Subject: Air-driven engraving pen for our marking benches

Hello,

We supply tool rooms, glass shops and stone workshops. Their people mark hardened steel, glass and stone by hand, and scribers are slow and skid. We would like you to design a pneumatic engraving pen: a pen-sized air hammer whose hard point makes a line of tiny dents. We expect to sell about 5,000 a year, as a mid-priced trade tool.

It has to be held like a thick pen. Please keep it under 170 mm from the point to where the air lead leaves it, no more than 20 mm thick, and under 260 g with its lead and fitting. The user must see the line, so nothing in the last 8 mm before the point should be thicker than 8 mm. The lead should be at least 1.2 m long, so that the heavy shop hose can stay on the bench.

Our customers' lines carry filtered, oiled air at 6.2 bar, and never more than 8. They end in a 1/4 NPT male fitting (ASME B1.20.1). Small compressors are common, so please stay under 70 L/min of free air at 6.2 bar. We want at least 10,000 blows a minute at that pressure.

The user should be able to start, adjust and stop the pen without laying it down. The setting must stay where it is left, and no part of the control may come out under pressure. Spent air must not blow along the work. The pens are used on and off all day in dusty rooms, and a worn point should be changed at the bench without tools.

We know that you are a precision turning shop, that you can't grind a bore smaller than 3 mm, and that this volume will pay for one small mould at most.

Kind regards,
Purchasing, workshop tools

## Design

**What the brief comes down to**

- At 10,000 blows a minute, a whole cycle may take 6 ms.
- The worst pressure is 8 bar. On a 9 mm valve bore it pushes the control out with 0.8 MPa × 63.6 mm² = 51 N.
- 70 L/min allows a feed hole of about 1 mm.
- The small mould must go to the piece that can't be turned or bought.

**1. One moving piece is both hammer and valve**

A ported piston that strikes a separate needle is the obvious alternative. It needs a ground bore along its whole length, crossing ports, and a steel-to-steel blow inside the pen. Instead, the needle is fixed in a heavy head, and a spring holds the back of that head on a rubber ring. The ring closes an air chamber of about 0.9 cm³. Pressure builds, the head leaves the ring, the air escapes round its rim, and the spring brings it back. Only the needle then needs a ground sliding fit. The 9.4 mm head runs in a 10.2 mm pocket, 0.4 mm clear all round.

The head seals on a circle of about 8 mm, or 50 mm². At 6.2 bar that gives 31 N. The spring holds 7.4 N at rest, so the valve opens at 7.4 / 50 = 0.15 MPa, or 1.5 bar.

**2. Mass and spring set the blow rate**

Head and needle weigh 13.9 g. The spring has 0.8 mm wire, 7 mm outside diameter and 9 working coils, which give about 2 N/mm. It is 18.5 mm long free and 14.7 mm fitted.

I estimate a flight of 0.9 mm at 6.2 bar. The spring averages 8.3 N over it, so the way back takes √(2 × 0.0009 m × 0.0139 kg / 8.3 N) = 1.7 ms. Out and back take about 3.5 ms. With the landing, the cycle is near 4.6 ms, or 13,000 blows a minute.

The head can travel 2.5 mm before it meets the guide, and the spring is then still 3.4 mm from solid. Normally the work or the spring turns it back first.

**3. The point stays slim although its bearing can't**

The needle is a bought carbide piece, since it must dent hardened steel and glass. The smallest bore we can grind is 3 mm, so the shank is 3 mm and only the neck is 1.8 mm. A hardened guide carries the shank in a bore of 3.02 × 18 mm. It stands 9.5 mm out of the nose and tapers to 2.6 mm, so the user looks past a thin cone.

**4. Exhaust leaves at the front and is turned aside**

A rear exhaust would have to pass the throttle and the barrel's end, where only 1 mm of wall is left outside the M12 thread. At the front the way is already open, past the spring. Two flats on the guide leave 4.9 mm², six times the feed hole. An O-ring on the guide, 9.7 mm across, stands 0.4 mm before the nose's mouth and turns the air outward.

**5. Twisting the barrel is the throttle**

A side screw or lever must fit in the 20 mm limit. Round a 9 mm valve bore, that leaves 5.5 mm for wall, thread, seal and finger grip. A control on the pen's own axis adds nothing to the thickness. The hose is fast to a knurled stem, and the barrel turns on the stem's M12 × 0.75 thread.

- Shut, a raised nozzle on the stem presses 0.3 mm into a rubber seal. A step on the stem meets a shoulder in the barrel, so a strong twist can't crush the rubber.
- Air starts at 0.3 / 0.75 of a turn, about 145°. It is full when the gap is a quarter of the 1 mm hole, at about 265°.
- After one turn the stem's thread collar meets a ring nut, so the stem can't be blown out while the nut holds.
- The stem's O-ring has 17% squeeze. Its friction and the thread's have to keep the setting, which vibration has yet to prove.

**6. The feed hole is a separate jet**

At 6.2 bar a 1 mm hole passes about 53 L/min with a flow coefficient of 0.8. Made in one with the stem, it would need a 2.8 mm hole almost 70 mm deep from the tail, about 25 diameters. A pressed-in jet lets the stem be drilled from both ends, each hole about 11 diameters deep.

**7. A thin lead keeps the mass down**

Even at the least length of 1.2 m, an 8 × 12 mm polyurethane hose weighs about 90 g (62.8 mm² × 1,200 mm × 1.2 g/cm³). A 4 × 6 mm tube of 1.45 m weighs 27 g before its braid. The thick one would take the 230 g pen past 260 g. At each end of the thin one, a barbed tail screws through a ribbed sleeve and squeezes the hose between barbs and ribs.

**Making 5,000 a year**

- **Barrel, nose and ring nut:** free-cutting steel, turned and chromed. The nose's thread and guide bore are cut in one chucking, so that the needle runs true to the barrel.
- **Throttle, sleeves and inlet:** brass, turned and chromed. The inlet starts as hexagon bar.
- **Feed jet and valve seat:** plain brass. The seat is square bar with turned corners, so its flats are ready-made air passages.
- **Guide:** 42CrMo4, turned, milled and hardened, with only its bore and press land ground.
- **Needle head:** pre-hardened 42CrMo4, turned, with the needle silver brazed in.
- **Spring:** coiled from music wire, with closed ends.
- **Seal:** nitrile, compression moulded. This is the one mould.
- **Bought:** carbide needle, three O-rings, braided hose and dust plug.

**Assembly**

1. Press the valve seat into the barrel from behind, then push in the seal.
2. Press the jet into the throttle, fit its O-ring, and screw the throttle in to its stop.
3. Pass the ring nut over the stem and tighten it, with thread lock on its last turns only.
4. Press the guide into the nose and stretch the deflector ring into its groove.
5. Braze needle and head in a jig, then put spring and needle into the nose.
6. Push the cushion ring into its undercut in the barrel, and screw on the nose by hand.
7. Twist the sleeves onto the hose, and screw in the inlet and the throttle's tail.
8. Test at pressure and fit the dust plug.

**Check against the brief**

| Target | Verdict |
|---|---|
| Under 170 mm to the lead | Met: 154.5 mm shut, sleeve included; 158 mm at most, with the throttle open and the needle fully out |
| 20 mm thick at most | Met: 17 mm |
| Under 260 g | Met: 230 g with hose and inlet |
| Last 8 mm no thicker than 8 mm | Met: 5.8 mm at 8 mm back |
| Lead of 1.2 m | Met: 1.45 m |
| 1/4 NPT | Met: female port in the inlet |
| 8 bar | Met for the air alone: 1.6 MPa in the barrel's wall at the undercut (0.8 × 5.7 / 2.8), about 4 MPa just inside the inlet's chamfered mouth (0.8 × 6.8 / 1.4), where both metals yield above 100 MPa; the hose is rated at 10 bar. Not shown for the inlet with a nipple wedged in: a tightening test must show that its 1.4 mm wall doesn't split, or the rim must grow |
| Under 70 L/min | Met by calculation: 53 L/min |
| 10,000 blows a minute | To be tested: estimate 13,000 |
| Marks hardened steel, glass and stone | To be tested |
| Adjusted in the hand, setting stays | Adjustment met, with a second hand on the stem; holding under vibration and the lead's twist to be tested |
| Control can't come out | Not shown yet: the ring nut stops it after one turn, but a hard twist there drags on the nut the way it unscrews. Its loosening torque must be tested against a strong hand, and the nut pinned if it gives |
| Exhaust kept off the work | To be tested |
| All-day use in dust | To be tested |
| Point changed without tools | Met: the nose unscrews by hand |
| One mould at most | Met: the seal |
| Mid-priced | Not costed: needs piece prices at 5,000 a year, and a target price from the buyer |

**Weak spots still open**

- The nose is only hand tight. It may work loose, so it needs a rubber ring squeezed between nose and barrel, which brakes it but still lets it turn by hand. That ring isn't in the model yet.
- The hose has no swivel, so rolling the pen in the fingers twists the lead, which then pulls on the throttle's setting. If that pull beats the throttle's friction, the inlet needs a swivel.
- Steel in the air path is bare inside and relies on oiled air.
- With the least favourable rubber and flow, I estimate a flight of 2.3 mm at 8 bar. That leaves only 0.2 mm before the head strikes the guide, too little to trust to an estimate. The flight must be measured at 8 bar. If it comes that close, the guide's rear end must be shortened and the needle's shoulder set further back, since the shoulder would strike inside the guide only 0.3 mm later.

design.py (build123d, millimetres) builds the pieces and their assembly, and ends with product, the parts list, where each made piece names the folder of its shop programs. Its other words: bodies: what moves as one, the first standing still; joins: how the copies of a body hold; joints: a tree, each at 0 in the pose drawn; holds_by: the pair that keeps a setting, or hand, or load; flexible: thin and springy; stops: copies that meet at the end of a range; springs: their two ends; cables: drawn only; order: each copy with the way it comes from, and how far; show: about six seconds of the product at work; stands: false if it is held, hung or bolted down; comes_out: pulls right out; yearly: how many are made in a year; spec: the ratings, loads, sizes and flows of such a product; tolerances: datums, sizes and fits that matter, by piece.

FILE: design.py
"""Pneumatic engraving pen: a twist throttle feeds a sprung needle that is its own valve."""
from math import copysign, radians, sqrt, tan

from build123d import *

# Each round piece lies along its own z, front face at 0. Outlines are rows of (diameter, z), or (diameter, z, radius) at the end of an arc.

EDGE = 0.3                                   # broken edges
PITCH, CREST, RELIEF = 0.75, 0.5, 1.5        # fine threads: pitch, depth of chamfer and relief, width of relief
NOSE_THREAD, VALVE_THREAD, SLEEVE_THREAD = 13, 12, 6
KNURL_PITCH, KNURL_DEPTH = 1.25, 0.25        # diamond knurls; the pitch is along the axis
DRILL_TIP = 0.5 / tan(radians(59))           # length of a 118 degree point for each mm of drill

# Stations along the pen, from the point
GUIDE_X, NOSE_X, JOINT_X, NUT_X, LENGTH = 2, 11.5, 44, 115, 140

# Body
BODY_D, BODY_END_D, TAPER_L = 17, 14, 25
GRIP_D, STEP_L = 16, 5
SPIGOT_L = NOSE_THREAD + CREST + RELIEF
POCKET_D, POCKET_L = 10.2, 28.5              # takes the head
UNDERCUT_D, UNDERCUT_L = 11.4, 2.5           # its lip overlaps the cushion ring by 0.6 and pinches it to the pocket's floor
PASSAGE_D, SEAT_BORE, VALVE_BORE = 7, 8, 9   # from jet to cushion ring they hold 0.9 cm3, the charge of a blow
SEAT_Z, VALVE_Z, STOP_Z, VALVE_TAP_L = 45, 50.5, 58.5, 25
BODY_X = JOINT_X - SPIGOT_L
BODY_L = NUT_X - BODY_X

# Nose
NOSE_L = JOINT_X - NOSE_X
MOUTH_D, BAND_D, CONE_L = 8, 15.4, 12
NOSE_KNURL_L, NOSE_TEETH = 15, 40
NOSE_KNURL_Z = NOSE_L - EDGE - NOSE_KNURL_L
GUIDE_BORE, GUIDE_BORE_L, CHAMBER_D = 7, 8.5, 10
NOSE_TAP_L, NOSE_CORE_L = 16.5, 18

# O-rings, bore and cord
DEFLECTOR, DEFLECTOR_Z = (5.5, 2), 8.1       # seals nothing: it turns the exhaust away from the work
DEFLECTOR_ROOT = 5.7                         # stretches the ring
CUSHION, CUSHION_SQUEEZE = (5.5, 3), 0.2     # the needle's valve seat, under the spring's preload
STEM_RING = (6.5, 1.5)

# Needle guide, hardened: it is pressed into the nose from behind, up to its collar, and the exhaust runs along its two flats
GUIDE_TIP_D, GUIDE_D, GUIDE_CONE_L = 2.6, 6.3, 7
GUIDE_L, GUIDE_LAND_Z, GUIDE_PRESS, GUIDE_RELIEF = 22.5, 13.5, 0.025, 1
GUIDE_COLLAR_D, GUIDE_COLLAR_L, GUIDE_AF, GUIDE_FLAT_Z = 9, 2, 5.4, 11.5
BEARING_L, RUN, TIP_BORE = 18, 0.02, 2       # the ground bore and its play; the tip clears the needle's neck
GUIDE_STOP_Z = NOSE_X + GUIDE_BORE_L - GUIDE_X
GUIDE_SEAT_Z, BEARING_Z = GUIDE_STOP_Z + GUIDE_COLLAR_L, GUIDE_L - BEARING_L

# Needle and head
STROKE = 2.5                                 # to the guide: about twice the flight at 8 bar, so that steel never strikes steel
NEEDLE_TIP_D, POINT_D = 1.8, 0.2             # the neck, and the flat on its 90 degree point
NEEDLE_D, NEEDLE_L, SHANK_Z = 3, 38, 9.5     # the shank is thicker than the neck, since no bore under 3 can be ground
DISC_D, DISC_L, DISC_EDGE, HUB_D, HUB_L, BOSS_D = 9.4, 18.2, 0.2, 5, 2.5, 4.7   # the thick disc is the hammer's mass
POPPET_D, POPPET_L, POPPET_SINK = 6, 0.3, 0.2   # its back is a 10 degree cone, which meets the ring clear of the rim and spreads it into the undercut
BEARING_D, SOCKET_D = NEEDLE_D + RUN, NEEDLE_D + 0.05   # the socket leaves a gap for the braze, and its floor carries the blows
HEAD_X = GUIDE_X + GUIDE_L + STROKE
HEAD_L = BODY_X + POCKET_L - CUSHION[1] + CUSHION_SQUEEZE + POPPET_SINK - HEAD_X
SOCKET_L = NEEDLE_L - HEAD_X

# Spring: 2 N/mm, 7.4 N at rest. At 6.2 bar each charge throws the 14 g of needle and head about 0.9 out (1.3 at 8 bar), a blow of 3 mJ.
# They are back on the cushion ring 13,000 times a minute running free, and more often when the work cuts the flight short
SPRING_D, WIRE, COILS, FREE_L = 7, 0.8, 9, 18.5
SPRING_X = GUIDE_X + GUIDE_SEAT_Z
SPRING_L = HEAD_X + HEAD_L - DISC_L - SPRING_X

# Valve seat and seal: the air runs along the seat's four flats
SEAT_AF, SEAT_L, SEAT_PRESS = 6, 5, 0.08     # its corners bite like a knurl
SEAT_HOLE = 3                                # right through: it vents, and leaves the squeezed stem room to grow
SEAL_D, SEAL_L, SEAL_STEM_D, SEAL_STEM_L, SEAL_SQUEEZE = 5.8, 2.5, 3.6, 2.8, 0.3
SEAT_X = BODY_X + SEAT_Z
SEAL_X = SEAT_X + SEAT_L

# Ring nut
NUT_HEAD_L, NUT_END_D, NUT_CROWN_R, NUT_AF, NUT_RIM = 7, 11.2, 25, 12, 1.4
NUT_BORE = 9.5
NUT_SPIGOT_L, NUT_PILOT_L = 13, 3            # the plain pilot keeps the thread lock four turns from the throttle's collar
NUT_L = NUT_SPIGOT_L + NUT_HEAD_L

# Feed jet: the small hole in the throttle's face, 53 L/min at 6.2 bar. No drill reaches it from the tail, so it is a piece of its own
FEED_D, JET_BORE, JET_L, JET_PRESS = 1, 4, 4, 0.032
NOZZLE_D, NOZZLE_L = 1.8, 0.5                # a raised seat, which shuts 8 bar with a light squeeze
JET_BORE_L = JET_L + 0.5

# Throttle: air comes at 145 degrees, and is full at 265
TRAVEL = PITCH                               # one turn, from the body's shoulder to the ring nut
COLLAR_L = 9                                 # its thread stays 3 pitches short of where the tap ends
AIR_D, FRONT_AIR_D, FRONT_AIR_L = 2.8, 3.8, 42   # drilled from both ends
LAND_D, FLANGE_L, GLAND_L = VALVE_BORE - 0.08, 1, 2.1
STOP_D = 10.8                                # meets the body's shoulder, so that no twist can crush the seal
STEM_D, NECK_D, NECK_L = NUT_BORE - 0.1, 7.4, 2.6
STEM_KNURL_X, STEM_KNURL_L, STEM_TEETH = 124, 10, 24
NICK_D, NICK_L = STEM_D - 2 * EDGE, 1        # at each end of the knurl
THROTTLE_X = SEAL_X + SEAL_L - SEAL_SQUEEZE + NOZZLE_L
LAND_L = BODY_X + STOP_Z - THROTTLE_X
COLLAR_END = NUT_X - NUT_SPIGOT_L - TRAVEL - THROTTLE_X
COLLAR_Z = COLLAR_END - COLLAR_L
STEM_L, STEM_KNURL_Z = LENGTH - THROTTLE_X, STEM_KNURL_X - THROTTLE_X

# Hose ends: the sleeve's ribs bite the braid and hold the hose while the barbed tail is screwed in; each barb then locks behind a rib
HOSE_D = 7.5                                 # over the braid
TUBE_D, HOSE_BORE = 6, 4
SLEEVE_D, SLEEVE_L, SLEEVE_AF, SLEEVE_FLAT_L = 9.5, 14.5, 8, 3.8
TAIL_THREAD_L, TAIL_L, TAIL_D, TAIL_TIP_D = 5.5, SLEEVE_L, 4.4, 3.8   # the short thread is stronger than the tail, and leaves 9 for the hose
BARB_D, RIB_D, SLEEVE_BORE = 5, 6.9, 7.8
TEETH, TOOTH_PITCH, TOOTH_GAP, TOOTH_LAND, BARB_LAG = 3, 2.5, 1, 0.2, 0.5   # of ribs and barbs alike

# Inlet and dust plug
INLET_AF, INLET_HEX_END, INLET_L, RIM_D, RIM_L = 17, 16, 19.5, 16.5, 2
NPT_MOUTH_D, NPT_PITCH, NPT_TAPER = 13.62, 25.4 / 18, 1 / 16   # port for a 1/4 NPT nipple, taped (ASME B1.20.1)
NPT_L, NPT_DRILL, NPT_DRILL_L = 10.5, 11.1, 13
NPT_D = round(NPT_MOUTH_D - NPT_TAPER * NPT_L, 2)   # the thread is cut tapered; port and plug are drawn plain, at its small end
PLUG_D, PLUG_L, PLUG_EDGE = 17, 2.5, 0.6
PLUG_FLUTES, PLUG_FLUTE_D = 60, 0.5          # the finger grip on its rim
PLUG_THREAD_L, PLUG_BORE = 6, 9

AXIS_Z = BODY_D / 2
PEN = Plane((0, 0, AXIS_Z), x_dir=(0, 0, 1), z_dir=(1, 0, 0)).location
HOSE_END = Pos(54, 12, 29) * Rot(Z=9) * Rot(Y=107.5) * Rot(Z=37)
INLET = HOSE_END * Pos(Z=-SLEEVE_L - INLET_L)
FRONT, REAR, OUT = (-1, 0, 0), (1, 0, 0), tuple(-Plane(INLET).z_dir)
COIL = [
    (162, 4.5, 9), (164.5, 17.5, 10.5), (159.5, 31, 13), (147, 43.5, 17), (127.5, 48.5, 19.5), (102, 47, 18.5), (77.5, 46, 15.5), (53, 54, 9.5),
    (27.5, 64.5, 4.5), (7.5, 66.5, 4), (-6, 61.5, 4), (-13.5, 51.5, 4), (-13, 37, 4), (-3.5, 26, 4), (16, 19.5, 4), (36, 21.5, 4),
    (59.5, 28, 7), (81.5, 29, 13.5), (107, 20.5, 21.5), (125.5, 14, 28), (141, 15, 28), (148, 21.5, 23.5), (147, 31, 16.5), (137, 38.5, 10.5),
    (117, 41, 7), (91, 38.5, 9.5), (68, 39, 13), (48.5, 47, 13.5), (28, 63.5, 14), (11.5, 74, 17), (-3, 75, 21.5), (-15, 67.5, 25),
    (-21, 52.5, 25.5), (-18.5, 36, 23), (-9, 21, 20), (5.5, 12, 18.5), (22, 11, 19), (45, 20.5, 23), (67, 29, 26.5), (86, 28.5, 28),
    (107, 19, 31.5), (126.5, 7, 34.5), (142.5, 2, 31.5), (153, 5, 25), (157.5, 15.5, 16.5), (153, 29.5, 9), (141, 43, 5), (121, 51, 4),
    (84.5, 57.5, 4), (57, 67.5, 4), (34, 79, 5), (13.5, 81.5, 7.5), (0, 76, 10), (-10, 63.5, 12), (-13, 44.5, 13), (-8, 27.5, 12.5),
    (2, 17, 11), (16, 13.5, 11), (31.5, 19, 12.5), (46.5, 31.5, 10), (62.5, 42, 5), (80, 49.5, 8), (100.5, 55, 13), (126.5, 61, 11),
    (143, 59.5, 8.5), (156, 50.5, 5.5), (161.5, 37.5, 4), (158.5, 23, 4), (147.5, 13.5, 4.5), (128.5, 11, 7), (102.5, 15.5, 14), (77, 16.5, 23),
]


def threaded(d, z, length):
    """Rows of an outside thread that starts at z, with its chamfer, and ends in a relief."""
    root, way = d - 2 * CREST, 1 if length > 0 else -1
    return [(root, z), (d, z + way * CREST), (d, z + length - way * RELIEF), (root, z + length - way * RELIEF), (root, z + length)]


def tapped(d, z, depth):
    """Rows of an inside thread that is tapped from the rear face at z."""
    return [(d - PITCH, z - depth), (d, z - depth), (d, z)]


def saw_teeth(root, crest, z):
    """Rows of the teeth that follow z: each has a gap, a square back that holds the hose, a land, and a ramp that lets it in."""
    backs = [z + TOOTH_GAP + k * TOOTH_PITCH for k in range(TEETH)]
    return [row for back in backs for row in ((root, back - TOOTH_GAP), (root, back), (crest, back), (crest, back + TOOTH_LAND))]


def tail(z):
    """Rows of the hose tail behind a neck that ends at z."""
    start = z + TAIL_THREAD_L
    return [(NECK_D, z - EDGE), (NECK_D - 2 * EDGE, z), *threaded(SLEEVE_THREAD, start, -TAIL_THREAD_L)[::-1],
            *saw_teeth(TAIL_D, BARB_D, start + BARB_LAG), (TAIL_TIP_D, z + TAIL_L)]


def drilled(d, mouth, end):
    """Rows of a drilled hole, from its point to its mouth; end is where the full diameter stops."""
    return [(0, end + copysign(d * DRILL_TIP, end - mouth)), (d, end), (d, mouth)]


def section(rows):
    """The half section between an outline and the axis."""
    rows = [(0, rows[0][1])] * (rows[0][0] > 0) + rows + [(0, rows[-1][1])] * (rows[-1][0] > 0)
    with BuildSketch(Plane.XZ) as half:
        with BuildLine():
            for (d0, z0, *_), (d1, z1, *radius) in zip(rows, rows[1:] + rows[:1]):
                if radius:
                    RadiusArc((d0 / 2, z0), (d1 / 2, z1), -radius[0])
                else:
                    Line((d0 / 2, z0), (d1 / 2, z1))
        make_face()
    return half.sketch


def diamond_knurl(d, teeth, z, length):
    """A round of pyramids, on a grid of half pitches: j goes round, k along."""
    rows = round(2 * length / KNURL_PITCH)

    def facet(*nodes):
        return Face(Wire.make_polygon([Vector(d / 2 - (j + k) % 2 * KNURL_DEPTH, 0, z + k * KNURL_PITCH / 2).rotate(Axis.Z, j * 180 / teeth) for j, k in nodes]))

    peaks = [(j, k) for k in range(rows + 1) for j in range(k % 2, 2 * teeth, 2)]
    flanks = [facet((j, k), (j + side, k), (j, k + up)) for j, k in peaks for side in (-1, 1) for up in (-1, 1) if 0 <= k + up <= rows]
    return Solid(Shell(flanks + [facet(*((j, k) for j in range(2 * teeth))) for k in (0, rows)]))


def two_flats(across, z):
    """The two faces that are milled away, at height z."""
    with BuildSketch(Plane.XY.offset(z)) as flats:
        with GridLocations(2 * across, 0, 2, 1):
            Rectangle(across, 2 * across)
    return flats.sketch


BODY_FRONT = [*threaded(NOSE_THREAD, 0, SPIGOT_L), (GRIP_D - 2 * EDGE, SPIGOT_L), (GRIP_D, SPIGOT_L + EDGE),
              (GRIP_D, SPIGOT_L + STEP_L - EDGE), (BODY_D, SPIGOT_L + STEP_L + EDGE)]
BODY_REAR = [(BODY_D, BODY_L - TAPER_L), (BODY_END_D, BODY_L - EDGE), (BODY_END_D - 2 * EDGE, BODY_L)]
BODY_POCKET = [(POCKET_D + 2 * EDGE, 0), (POCKET_D, EDGE), (POCKET_D, POCKET_L)]
BODY_BORES = [(SEAT_BORE, SEAT_Z), (SEAT_BORE, VALVE_Z - 0.3), (VALVE_BORE, VALVE_Z)]
BODY_STOP = [(VALVE_BORE, STOP_Z - 1.2), (VALVE_BORE + 0.8, STOP_Z), (VALVE_THREAD - PITCH, STOP_Z)]   # leads the O-ring in


def make_body():
    with BuildPart() as body:
        revolve(section(BODY_FRONT + BODY_REAR))
        revolve(section(BODY_POCKET), mode=Mode.SUBTRACT)
        revolve(section([(UNDERCUT_D, POCKET_L - UNDERCUT_L), (UNDERCUT_D, POCKET_L)]), mode=Mode.SUBTRACT)
        revolve(section(BODY_BORES + BODY_STOP + tapped(VALVE_THREAD, BODY_L, VALVE_TAP_L)), mode=Mode.SUBTRACT)
        Hole(PASSAGE_D / 2)
    return body.part


NOSE_OUTSIDE = [(MOUTH_D, 0), (BAND_D, CONE_L), (BAND_D, NOSE_L)]
NOSE_BORES = [(GUIDE_BORE, GUIDE_BORE_L), (CHAMBER_D, GUIDE_BORE_L), (CHAMBER_D, NOSE_L - NOSE_CORE_L), (NOSE_THREAD - PITCH, NOSE_L - NOSE_CORE_L)]


def make_nose():
    with BuildPart() as nose:
        revolve(section(NOSE_OUTSIDE))
        add(diamond_knurl(GRIP_D, NOSE_TEETH, NOSE_KNURL_Z, NOSE_KNURL_L))
        revolve(section([(GUIDE_BORE, 0), *NOSE_BORES, *tapped(NOSE_THREAD, NOSE_L, NOSE_TAP_L)]), mode=Mode.SUBTRACT)
    return nose.part


GUIDE_LAND_D = GUIDE_BORE + GUIDE_PRESS
GUIDE_FRONT = [(GUIDE_TIP_D, 0), (GUIDE_D, GUIDE_CONE_L), (GUIDE_D, GUIDE_LAND_Z - 1), (GUIDE_LAND_D, GUIDE_LAND_Z), (GUIDE_LAND_D, GUIDE_STOP_Z - GUIDE_RELIEF),
               (GUIDE_D, GUIDE_STOP_Z - GUIDE_RELIEF), (GUIDE_D, GUIDE_STOP_Z), (GUIDE_COLLAR_D, GUIDE_STOP_Z)]
GUIDE_REAR = [(GUIDE_COLLAR_D, GUIDE_SEAT_Z), (HUB_D, GUIDE_SEAT_Z), (HUB_D, GUIDE_L - EDGE), (HUB_D - 2 * EDGE, GUIDE_L)]


def make_guide():
    with BuildPart() as guide:
        revolve(section(GUIDE_FRONT + GUIDE_REAR))
        with Locations((0, 0, DEFLECTOR_Z)):
            Torus((DEFLECTOR_ROOT + DEFLECTOR[1]) / 2, DEFLECTOR[1] / 2, mode=Mode.SUBTRACT)
        Hole(TIP_BORE / 2)
        revolve(section(drilled(BEARING_D, GUIDE_L, BEARING_Z)), mode=Mode.SUBTRACT)
        extrude(two_flats(GUIDE_AF, GUIDE_FLAT_Z), GUIDE_L, mode=Mode.SUBTRACT)
    return guide.part


NEEDLE_OUTSIDE = [(POINT_D, 0), (NEEDLE_TIP_D, (NEEDLE_TIP_D - POINT_D) / 2), (NEEDLE_TIP_D, SHANK_Z - (NEEDLE_D - NEEDLE_TIP_D) / 2),
                  (NEEDLE_D, SHANK_Z), (NEEDLE_D, NEEDLE_L - EDGE), (NEEDLE_D - 2 * EDGE, NEEDLE_L)]


def make_needle():
    with BuildPart() as needle:
        revolve(section(NEEDLE_OUTSIDE))
    return needle.part


DISC_Z = HEAD_L - DISC_L
HEAD_FRONT = [(BOSS_D - 2 * DISC_EDGE, 0), (BOSS_D, DISC_EDGE), (BOSS_D, DISC_Z - HUB_L - 0.5), (HUB_D, DISC_Z - HUB_L), (HUB_D, DISC_Z),
              (DISC_D - 2 * DISC_EDGE, DISC_Z), (DISC_D, DISC_Z + DISC_EDGE)]
HEAD_REAR = [(DISC_D, HEAD_L - POPPET_L), (POPPET_D, HEAD_L)]


def make_head():
    with BuildPart() as head:
        revolve(section(HEAD_FRONT + HEAD_REAR))
        Hole(SOCKET_D / 2, SOCKET_L)
    return head.part


def make_spring():
    with BuildPart() as spring:
        with BuildSketch():
            Circle(SPRING_D / 2)
            Circle(SPRING_D / 2 - WIRE, mode=Mode.SUBTRACT)
        extrude(amount=SPRING_L)
    return spring.part


SEAT_OUTSIDE = [(SEAT_BORE - 0.4, 0), (SEAT_BORE + SEAT_PRESS, 1.5), (SEAT_BORE + SEAT_PRESS, SEAT_L - EDGE), (SEAT_BORE - 0.4, SEAT_L)]


def make_seat():
    with BuildPart() as seat:
        with BuildSketch():
            Rectangle(SEAT_AF, SEAT_AF)
        extrude(amount=SEAT_L)
        revolve(section(SEAT_OUTSIDE), mode=Mode.INTERSECT)
        with Locations((0, 0, SEAT_L)):
            CounterSinkHole(SEAT_HOLE / 2, SEAT_HOLE / 2 + EDGE, counter_sink_angle=90)
    return seat.part


def make_seal():
    """Its origin is under the head."""
    with BuildPart() as seal:
        with BuildSketch():
            Circle(SEAL_D / 2)
        extrude(amount=SEAL_L)
        with BuildSketch():
            Circle(SEAL_STEM_D / 2)
        extrude(amount=-SEAL_STEM_L)
        fillet(seal.edges().group_by(Axis.Z)[0] + seal.edges().group_by(Axis.Z)[-1], 0.5)
    return seal.part


THROTTLE_FRONT = [(LAND_D - 2 * EDGE, 0), (LAND_D, EDGE), (LAND_D, LAND_L), (STOP_D, LAND_L), (STOP_D, COLLAR_Z), (VALVE_THREAD, COLLAR_Z + CREST),
                  (VALVE_THREAD, COLLAR_END - CREST)]
THROTTLE_STEM = [(VALVE_THREAD - 2 * CREST, COLLAR_END), (STEM_D, COLLAR_END), (STEM_D, STEM_L - NECK_L - EDGE), (STEM_D - 2 * EDGE, STEM_L - NECK_L)]
THROTTLE_TAIL = [(NECK_D, STEM_L - NECK_L), *tail(STEM_L)]


def make_throttle():
    with BuildPart() as throttle:
        revolve(section(THROTTLE_FRONT + THROTTLE_STEM + THROTTLE_TAIL))
        for root, z, width in ((STEM_RING[0], FLANGE_L, GLAND_L), (NICK_D, STEM_KNURL_Z - NICK_L, STEM_KNURL_L + 2 * NICK_L)):
            with BuildSketch(Plane.XY.offset(z)):
                Circle(VALVE_THREAD / 2)
                Circle(root / 2, mode=Mode.SUBTRACT)
            extrude(amount=width, mode=Mode.SUBTRACT)
        add(diamond_knurl(STEM_D, STEM_TEETH, STEM_KNURL_Z, STEM_KNURL_L))
        Hole(AIR_D / 2)
        revolve(section(drilled(FRONT_AIR_D, 0, FRONT_AIR_L)), mode=Mode.SUBTRACT)
        Hole(JET_BORE / 2, JET_BORE_L)
    return throttle.part


JET_NOZZLE = [(NOZZLE_D, -NOZZLE_L), (NOZZLE_D + 2 * NOZZLE_L, 0)]
JET_OUTSIDE = [(JET_BORE + JET_PRESS, 0), (JET_BORE + JET_PRESS, JET_L - 0.6), (JET_BORE - EDGE, JET_L)]


def make_jet():
    """Its origin is in the throttle's face."""
    with BuildPart() as jet:
        revolve(section(JET_NOZZLE + JET_OUTSIDE))
        Hole(FEED_D / 2)
    return jet.part


NUT_FRONT = [(VALVE_THREAD - 2 * CREST, 0), *threaded(VALVE_THREAD, NUT_PILOT_L, NUT_SPIGOT_L - NUT_PILOT_L),
             (BODY_END_D - 2 * EDGE, NUT_SPIGOT_L), (BODY_END_D, NUT_SPIGOT_L + EDGE)]
NUT_CROWN = [(NUT_END_D, NUT_L - EDGE, NUT_CROWN_R), (NUT_END_D - 2 * EDGE, NUT_L)]


def make_ring_nut():
    with BuildPart() as nut:
        revolve(section(NUT_FRONT + NUT_CROWN))
        Hole(NUT_BORE / 2)
        extrude(two_flats(NUT_AF, NUT_SPIGOT_L + NUT_RIM), NUT_HEAD_L, mode=Mode.SUBTRACT)
    return nut.part

SLEEVE_OUTSIDE = [(SLEEVE_D - 2 * CREST, 0), (SLEEVE_D, CREST), (SLEEVE_D, SLEEVE_L - EDGE), (SLEEVE_D - 2 * EDGE, SLEEVE_L)]
SLEEVE_RIBS = saw_teeth(SLEEVE_BORE, RIB_D, TAIL_THREAD_L)
SLEEVE_MOUTH = [(SLEEVE_BORE, TAIL_THREAD_L + TEETH * TOOTH_PITCH), (SLEEVE_BORE, SLEEVE_L - EDGE), (SLEEVE_BORE + 2 * EDGE, SLEEVE_L)]


def make_sleeve():
    with BuildPart() as sleeve:
        revolve(section(SLEEVE_OUTSIDE))
        revolve(section(SLEEVE_RIBS + SLEEVE_MOUTH), mode=Mode.SUBTRACT)
        Hole(SLEEVE_THREAD / 2)
        extrude(two_flats(SLEEVE_AF, 0), SLEEVE_FLAT_L, mode=Mode.SUBTRACT)
    return sleeve.part


INLET_ROUND = 2 * INLET_AF / sqrt(3) + 0.4   # just clear of the corners
INLET_BEVEL = (INLET_ROUND - RIM_D) / 2 * tan(radians(20))
INLET_FRONT = [(RIM_D - 2 * CREST, 0), (RIM_D, CREST), (RIM_D, RIM_L), (INLET_ROUND, RIM_L + INLET_BEVEL)]
INLET_REAR = [(INLET_ROUND, INLET_HEX_END - INLET_BEVEL), (RIM_D, INLET_HEX_END), (NECK_D, INLET_HEX_END), *tail(INLET_L)]


def make_inlet():
    with BuildPart() as inlet:
        with BuildSketch():
            RegularPolygon(INLET_AF / 2, 6, major_radius=False)
        extrude(amount=INLET_L + TAIL_L)
        revolve(section(INLET_FRONT + INLET_REAR), mode=Mode.INTERSECT)
        revolve(section(drilled(NPT_DRILL, 0, NPT_DRILL_L)), mode=Mode.SUBTRACT)
        Hole(NPT_D / 2, NPT_L)
        Hole(AIR_D / 2)
    return inlet.part


def make_dust_plug():
    """Its origin is under the head."""
    with BuildPart() as plug:
        with BuildSketch():
            Circle(PLUG_D / 2)
        extrude(amount=-PLUG_L)
        fillet(plug.edges().group_by(Axis.Z)[0], PLUG_EDGE)
        with BuildSketch():
            with PolarLocations(PLUG_D / 2, PLUG_FLUTES):
                Circle(PLUG_FLUTE_D / 2)
        extrude(amount=PLUG_EDGE - PLUG_L, mode=Mode.SUBTRACT)
        with BuildSketch():
            Circle(NPT_D / 2)
            Circle(PLUG_BORE / 2, mode=Mode.SUBTRACT)
        extrude(amount=PLUG_THREAD_L)
    return plug.part


def make_o_ring(bore, cord):
    with BuildPart() as ring:
        Torus((bore + cord) / 2, cord / 2)
    return ring.part


def on_pen(x):
    return PEN * Pos(Z=x)


def hose_line():
    """The hose's centre line, from the pen's sleeve round the coil to the inlet's."""
    return Edge.make_spline([on_pen(LENGTH + SLEEVE_L).position, *COIL, HOSE_END.position], [REAR, OUT], scale=False)


def make_hose(spans=36):
    line = hose_line()
    with BuildPart() as hose:
        with BuildSketch(on_pen(LENGTH + SLEEVE_L)):
            Circle(TUBE_D / 2)
            Circle(HOSE_BORE / 2, mode=Mode.SUBTRACT)
        sweep(path=Wire([line.trim(k / spans, (k + 1) / spans) for k in range(spans)]), clean=False)
        with BuildSketch(on_pen(LENGTH + SLEEVE_L), HOSE_END):
            Circle(HOSE_D / 2)
            Circle(HOSE_BORE / 2, mode=Mode.SUBTRACT)
        extrude(amount=TAIL_THREAD_L - SLEEVE_L, clean=False)
    return hose.part


if __name__ == "__main__":
    sleeve = make_sleeve()
    assembly = Compound(children=[
        on_pen(THROTTLE_X) * make_throttle(),  # Throttle-1
        on_pen(THROTTLE_X) * make_jet(),  # Feed jet-1
        on_pen(THROTTLE_X + FLANGE_L + GLAND_L / 2) * make_o_ring(*STEM_RING),  # Throttle O-ring-1
        on_pen(BODY_X) * make_body(),  # Body-1
        on_pen(SEAT_X) * make_seat(),  # Valve seat-1
        on_pen(SEAL_X) * make_seal(),  # Seal-1
        on_pen(NUT_X - NUT_SPIGOT_L) * make_ring_nut(),  # Ring nut-1
        on_pen(BODY_X + POCKET_L - (CUSHION[1] - CUSHION_SQUEEZE) / 2) * make_o_ring(*CUSHION),  # Cushion O-ring-1
        on_pen(NOSE_X) * make_nose(),  # Nose-1
        on_pen(GUIDE_X) * make_guide(),  # Needle guide-1
        on_pen(GUIDE_X + DEFLECTOR_Z) * make_o_ring(*DEFLECTOR),  # Deflector O-ring-1
        on_pen(SPRING_X) * make_spring(),  # Spring-1
        on_pen(0) * make_needle(),  # Needle-1
        on_pen(HEAD_X) * make_head(),  # Needle head-1
        on_pen(LENGTH) * sleeve,  # Hose sleeve-1
        INLET * Pos(Z=INLET_L) * sleeve,  # Hose sleeve-2
        Pos() * make_hose(),  # Hose-1
        INLET * make_inlet(),  # Inlet-1
        INLET * make_dust_plug(),  # Dust plug-1
    ])


def at(x, y=0):
    return [x, y, AXIS_Z]


def thread(male, d, start, end, pitch=PITCH):
    return {"male": male, "d": d, "pitch": pitch, "from": [0, 0, start], "to": [0, 0, end]}


def o_ring(bore, cord):
    return {"bought": f"ORING {bore}x{cord}", "material": "rubber NBR", "finish": "black rubber"}


def placed(datum, face, *fits, within=0.03):
    """A face that is held to a datum face; each is given by a (diameter, z) on it."""
    return {"datums": [[datum[0] / 2, 0, datum[1]]], "features": [{"at": [face[0] / 2, 0, face[1]], "place": within}, *fits]}


def braid(points=120):
    """Places and headings along the hose."""
    line = hose_line()
    return [["stem", list(line @ (k / points)), list(line % (k / points))] for k in range(points + 1)]


OPEN = 360 * TRAVEL / PITCH
UNPLUGGED = 360 * 7
STEEL, BRASS, ALLOY = "free-cutting steel 11SMnPb30", "brass C360", "alloy steel 42CrMo4"

product = {
    "name": "Pneumatic engraving pen",
    "yearly": 5000,
    "pieces": {
        "Body": {"folder": "body", "material": STEEL, "finish": "chrome",
                 "threads": [thread(True, NOSE_THREAD, 0, SPIGOT_L - RELIEF), thread(False, VALVE_THREAD, BODY_L, BODY_L - VALVE_TAP_L)]},
        "Nose": {"folder": "nose", "material": STEEL, "finish": "chrome", "threads": [thread(False, NOSE_THREAD, NOSE_L, NOSE_L - NOSE_TAP_L)]},
        "Ring nut": {"folder": "ring_nut", "material": STEEL, "finish": "chrome", "threads": [thread(True, VALVE_THREAD, NUT_PILOT_L, NUT_SPIGOT_L - RELIEF)]},
        "Throttle": {"folder": "throttle", "material": BRASS, "finish": "chrome",
                     "threads": [thread(True, VALVE_THREAD, COLLAR_Z, COLLAR_END), thread(True, SLEEVE_THREAD, STEM_L + TAIL_THREAD_L, STEM_L + RELIEF)]},
        "Hose sleeve": {"folder": "sleeve", "material": BRASS, "finish": "chrome", "threads": [thread(False, SLEEVE_THREAD, 0, TAIL_THREAD_L)]},
        "Inlet": {"folder": "inlet", "material": BRASS, "finish": "chrome",
                  "threads": [thread(False, NPT_D, 0, NPT_L, NPT_PITCH), thread(True, SLEEVE_THREAD, INLET_L + TAIL_THREAD_L, INLET_L + RELIEF)]},
        "Needle guide": {"folder": "guide", "material": ALLOY, "finish": "chrome"},
        "Needle": {"bought": f"carbide engraving stylus {NEEDLE_D} h6 x {NEEDLE_L}, neck {NEEDLE_TIP_D}, 90 degree point, ground",
                   "material": "tungsten carbide", "finish": "steel", "grams": 3.3},
        "Needle head": {"folder": "head", "material": ALLOY, "finish": "blackened steel"},
        "Spring": {"folder": "spring", "material": "spring steel", "finish": "steel"},
        "Valve seat": {"folder": "seat", "material": BRASS, "finish": "brass"},
        "Feed jet": {"folder": "jet", "material": BRASS, "finish": "brass"},
        "Seal": {"folder": "seal", "material": "rubber NBR", "finish": "black rubber"},
        "Deflector O-ring": o_ring(*DEFLECTOR),
        "Cushion O-ring": o_ring(*CUSHION),
        "Throttle O-ring": o_ring(*STEM_RING),
        "Hose": {"bought": "air hose 4 x 6 in a textile braid of 7.5, 10 bar, 1.45 m", "material": "TPU", "finish": "black fabric", "flexible": True},
        "Dust plug": {"bought": "threaded protection plug 1/4 NPT", "material": "HDPE", "finish": "#38383a plastic", "grams": 1,
                      "threads": [thread(True, NPT_D, PLUG_THREAD_L, 0, NPT_PITCH)]},
    },
    "bodies": {
        "stem": ["Throttle-1", "Feed jet-1", "Throttle O-ring-1", "Hose sleeve-1", "Hose-1", "Hose sleeve-2", "Inlet-1"],
        "barrel": ["Body-1", "Valve seat-1", "Seal-1", "Ring nut-1", "Cushion O-ring-1", "Nose-1", "Needle guide-1", "Deflector O-ring-1", "Spring-1"],
        "needle": ["Needle-1", "Needle head-1"],
        "plug": ["Dust plug-1"],
    },
    "joins": [   # the nose is only hand tight on its shoulder: it comes off to change the needle
        ["Needle guide-1", "Nose-1", "press"], ["Feed jet-1", "Throttle-1", "press"], ["Valve seat-1", "Body-1", "press"], ["Seal-1", "Valve seat-1", "press"],
        ["Needle-1", "Needle head-1", "solder"],   # silver brazed, in a jig that holds the two in line
        ["Hose-1", "Hose sleeve-1", "press"], ["Hose-1", "Hose sleeve-2", "press"],   # the ribs bite the braid by 0.3
        ["Hose-1", "Throttle-1", "press"], ["Hose-1", "Inlet-1", "press"],   # each barbed tail is screwed in and squeezes the hose against the ribs
        ["Ring nut-1", "Body-1", "glue"],   # screwed tight, with a dry patch of medium thread lock on its last turns, which a spanner undoes
    ],
    "joints": [
        {"name": "throttle", "type": "screw", "on": "stem", "moves": "barrel", "at": at(THROTTLE_X + COLLAR_Z), "axis": FRONT, "pitch": PITCH,
         "range": [0, OPEN], "holds_by": ["Throttle O-ring-1", "Body-1"]},
        {"name": "blow", "type": "slide", "on": "barrel", "moves": "needle", "at": at(NOSE_X), "axis": FRONT, "range": [0, STROKE]},   # air out, spring back
        {"name": "unplug", "type": "screw", "on": "stem", "moves": "plug", "at": list(INLET.position), "axis": OUT, "pitch": NPT_PITCH,
         "range": [0, UNPLUGGED], "comes_out": True},
    ],
    "stops": [
        {"joint": "throttle", "at": 0, "between": ["Body-1", "Throttle-1"]},
        {"joint": "throttle", "at": OPEN, "between": ["Ring nut-1", "Throttle-1"]},
        {"joint": "blow", "at": 0, "between": ["Needle head-1", "Cushion O-ring-1"]},   # the ring gives 0.2 more at each landing
        {"joint": "blow", "at": STROKE, "between": ["Needle head-1", "Needle guide-1"]},
    ],
    "springs": [{"copy": "Spring-1", "from": ["barrel", at(SPRING_X)], "to": ["needle", at(SPRING_X + SPRING_L)]}],
    "cables": [{"d": HOSE_D, "finish": "black fabric", "through": braid()}],
    "order": [   # threaded pieces are screwed in along their moves
        {"group": "throttle", "steps": [
            {"put": ["Throttle-1"]},
            {"put": ["Feed jet-1"], "from": FRONT, "travel": 6},
            {"put": ["Throttle O-ring-1"], "from": FRONT, "travel": 6}]},
        {"group": "needle", "steps": [{"put": ["Needle head-1"]}, {"put": ["Needle-1"], "from": FRONT, "travel": 14}]},
        {"group": "nose", "steps": [
            {"put": ["Nose-1"]},
            {"put": ["Needle guide-1"], "from": REAR, "travel": 45},
            {"put": ["Deflector O-ring-1"], "from": FRONT, "travel": 12},
            {"put": ["Spring-1"], "from": REAR, "travel": 25},
            {"put": ["@needle"], "from": REAR, "travel": 48}]},
        {"group": "hose", "steps": [
            {"put": ["Hose-1"]},
            {"put": ["Hose sleeve-1"], "from": FRONT, "travel": 12},
            {"put": ["Hose sleeve-2"], "from": OUT, "travel": 12},
            {"put": ["Inlet-1"], "from": OUT, "travel": 18}]},
        {"put": ["Body-1"]},
        {"put": ["Valve seat-1"], "from": REAR, "travel": 48},
        {"put": ["Seal-1"], "from": REAR, "travel": 48},
        {"put": ["@throttle"], "from": REAR, "travel": 42},
        {"put": ["Ring nut-1"], "from": REAR, "travel": 58},
        {"put": ["Cushion O-ring-1"], "from": FRONT, "travel": 32},
        {"put": ["@nose"], "from": FRONT, "travel": 32},
        {"put": ["@hose"], "from": REAR, "travel": 18},
        {"put": ["Dust plug-1"], "from": OUT, "travel": 10},
    ],
    "show": [
        {"move": {"unplug": UNPLUGGED}, "seconds": 1},
        {"move": {"throttle": OPEN}, "seconds": 1.2},
        *[{"move": {"blow": end}, "seconds": 0.15} for _ in range(9) for end in (STROKE / 2, 0)],
        {"move": {"throttle": 0}, "seconds": 1.2},
    ],
    "tolerances": {   # the needle's play, the two smooth press fits, and the lengths that keep the seal's squeeze between 0.17 and 0.43
        "Needle guide": {"features": [{"at": [0, 0, GUIDE_L - 1], "size": "H7"}, {"at": [0, GUIDE_LAND_D / 2, GUIDE_LAND_Z + 1], "size": "h5"}]},
        "Body": placed((STOP_D - EDGE, STOP_Z), (SEAT_BORE - EDGE, SEAT_Z)),
        "Valve seat": placed((SEAT_AF - 1, 0), (SEAT_AF - 1, SEAT_L)),
        "Seal": placed((SEAL_D - 1, 0), (0, SEAL_L), within=0.11),
        "Throttle": placed((STOP_D - EDGE, LAND_L), (JET_BORE + 1, 0), {"at": [0, 0, JET_L / 2], "size": "H7"}),
        "Feed jet": placed((JET_BORE - EDGE, 0), (NOZZLE_D - EDGE, -NOZZLE_L), {"at": [(JET_BORE + JET_PRESS) / 2, 0, JET_L / 2], "size": "h6"}),
    },
    "stands": False,   # held in the hand
    "spec": {
        "grams": 230,
        "rpm": 13000,   # nothing turns: blows a minute
        "mates": [["Inlet-1", "1/4 NPT"]],
        "loads": [{"in": copy, "bar": 8} for copy in ("Body-1", "Throttle-1", "Inlet-1")],
        "flows": [
            {"of": "air", "bar": 6.2, "in": list((INLET * Pos(Z=NPT_L)).position), "out": list((INLET * Pos(Z=INLET_L + TAIL_L - TOOTH_PITCH)).position), "bore": AIR_D},
            {"of": "air", "bar": 6.2, "in": at(LENGTH + TAIL_L - TOOTH_PITCH), "out": at(NOSE_X + 1, (GUIDE_BORE + GUIDE_D) / 4),
             "open": {"throttle": OPEN, "blow": STROKE / 2}, "shut": {"throttle": 0, "blow": STROKE / 2}, "bore": FEED_D}],
    },
}
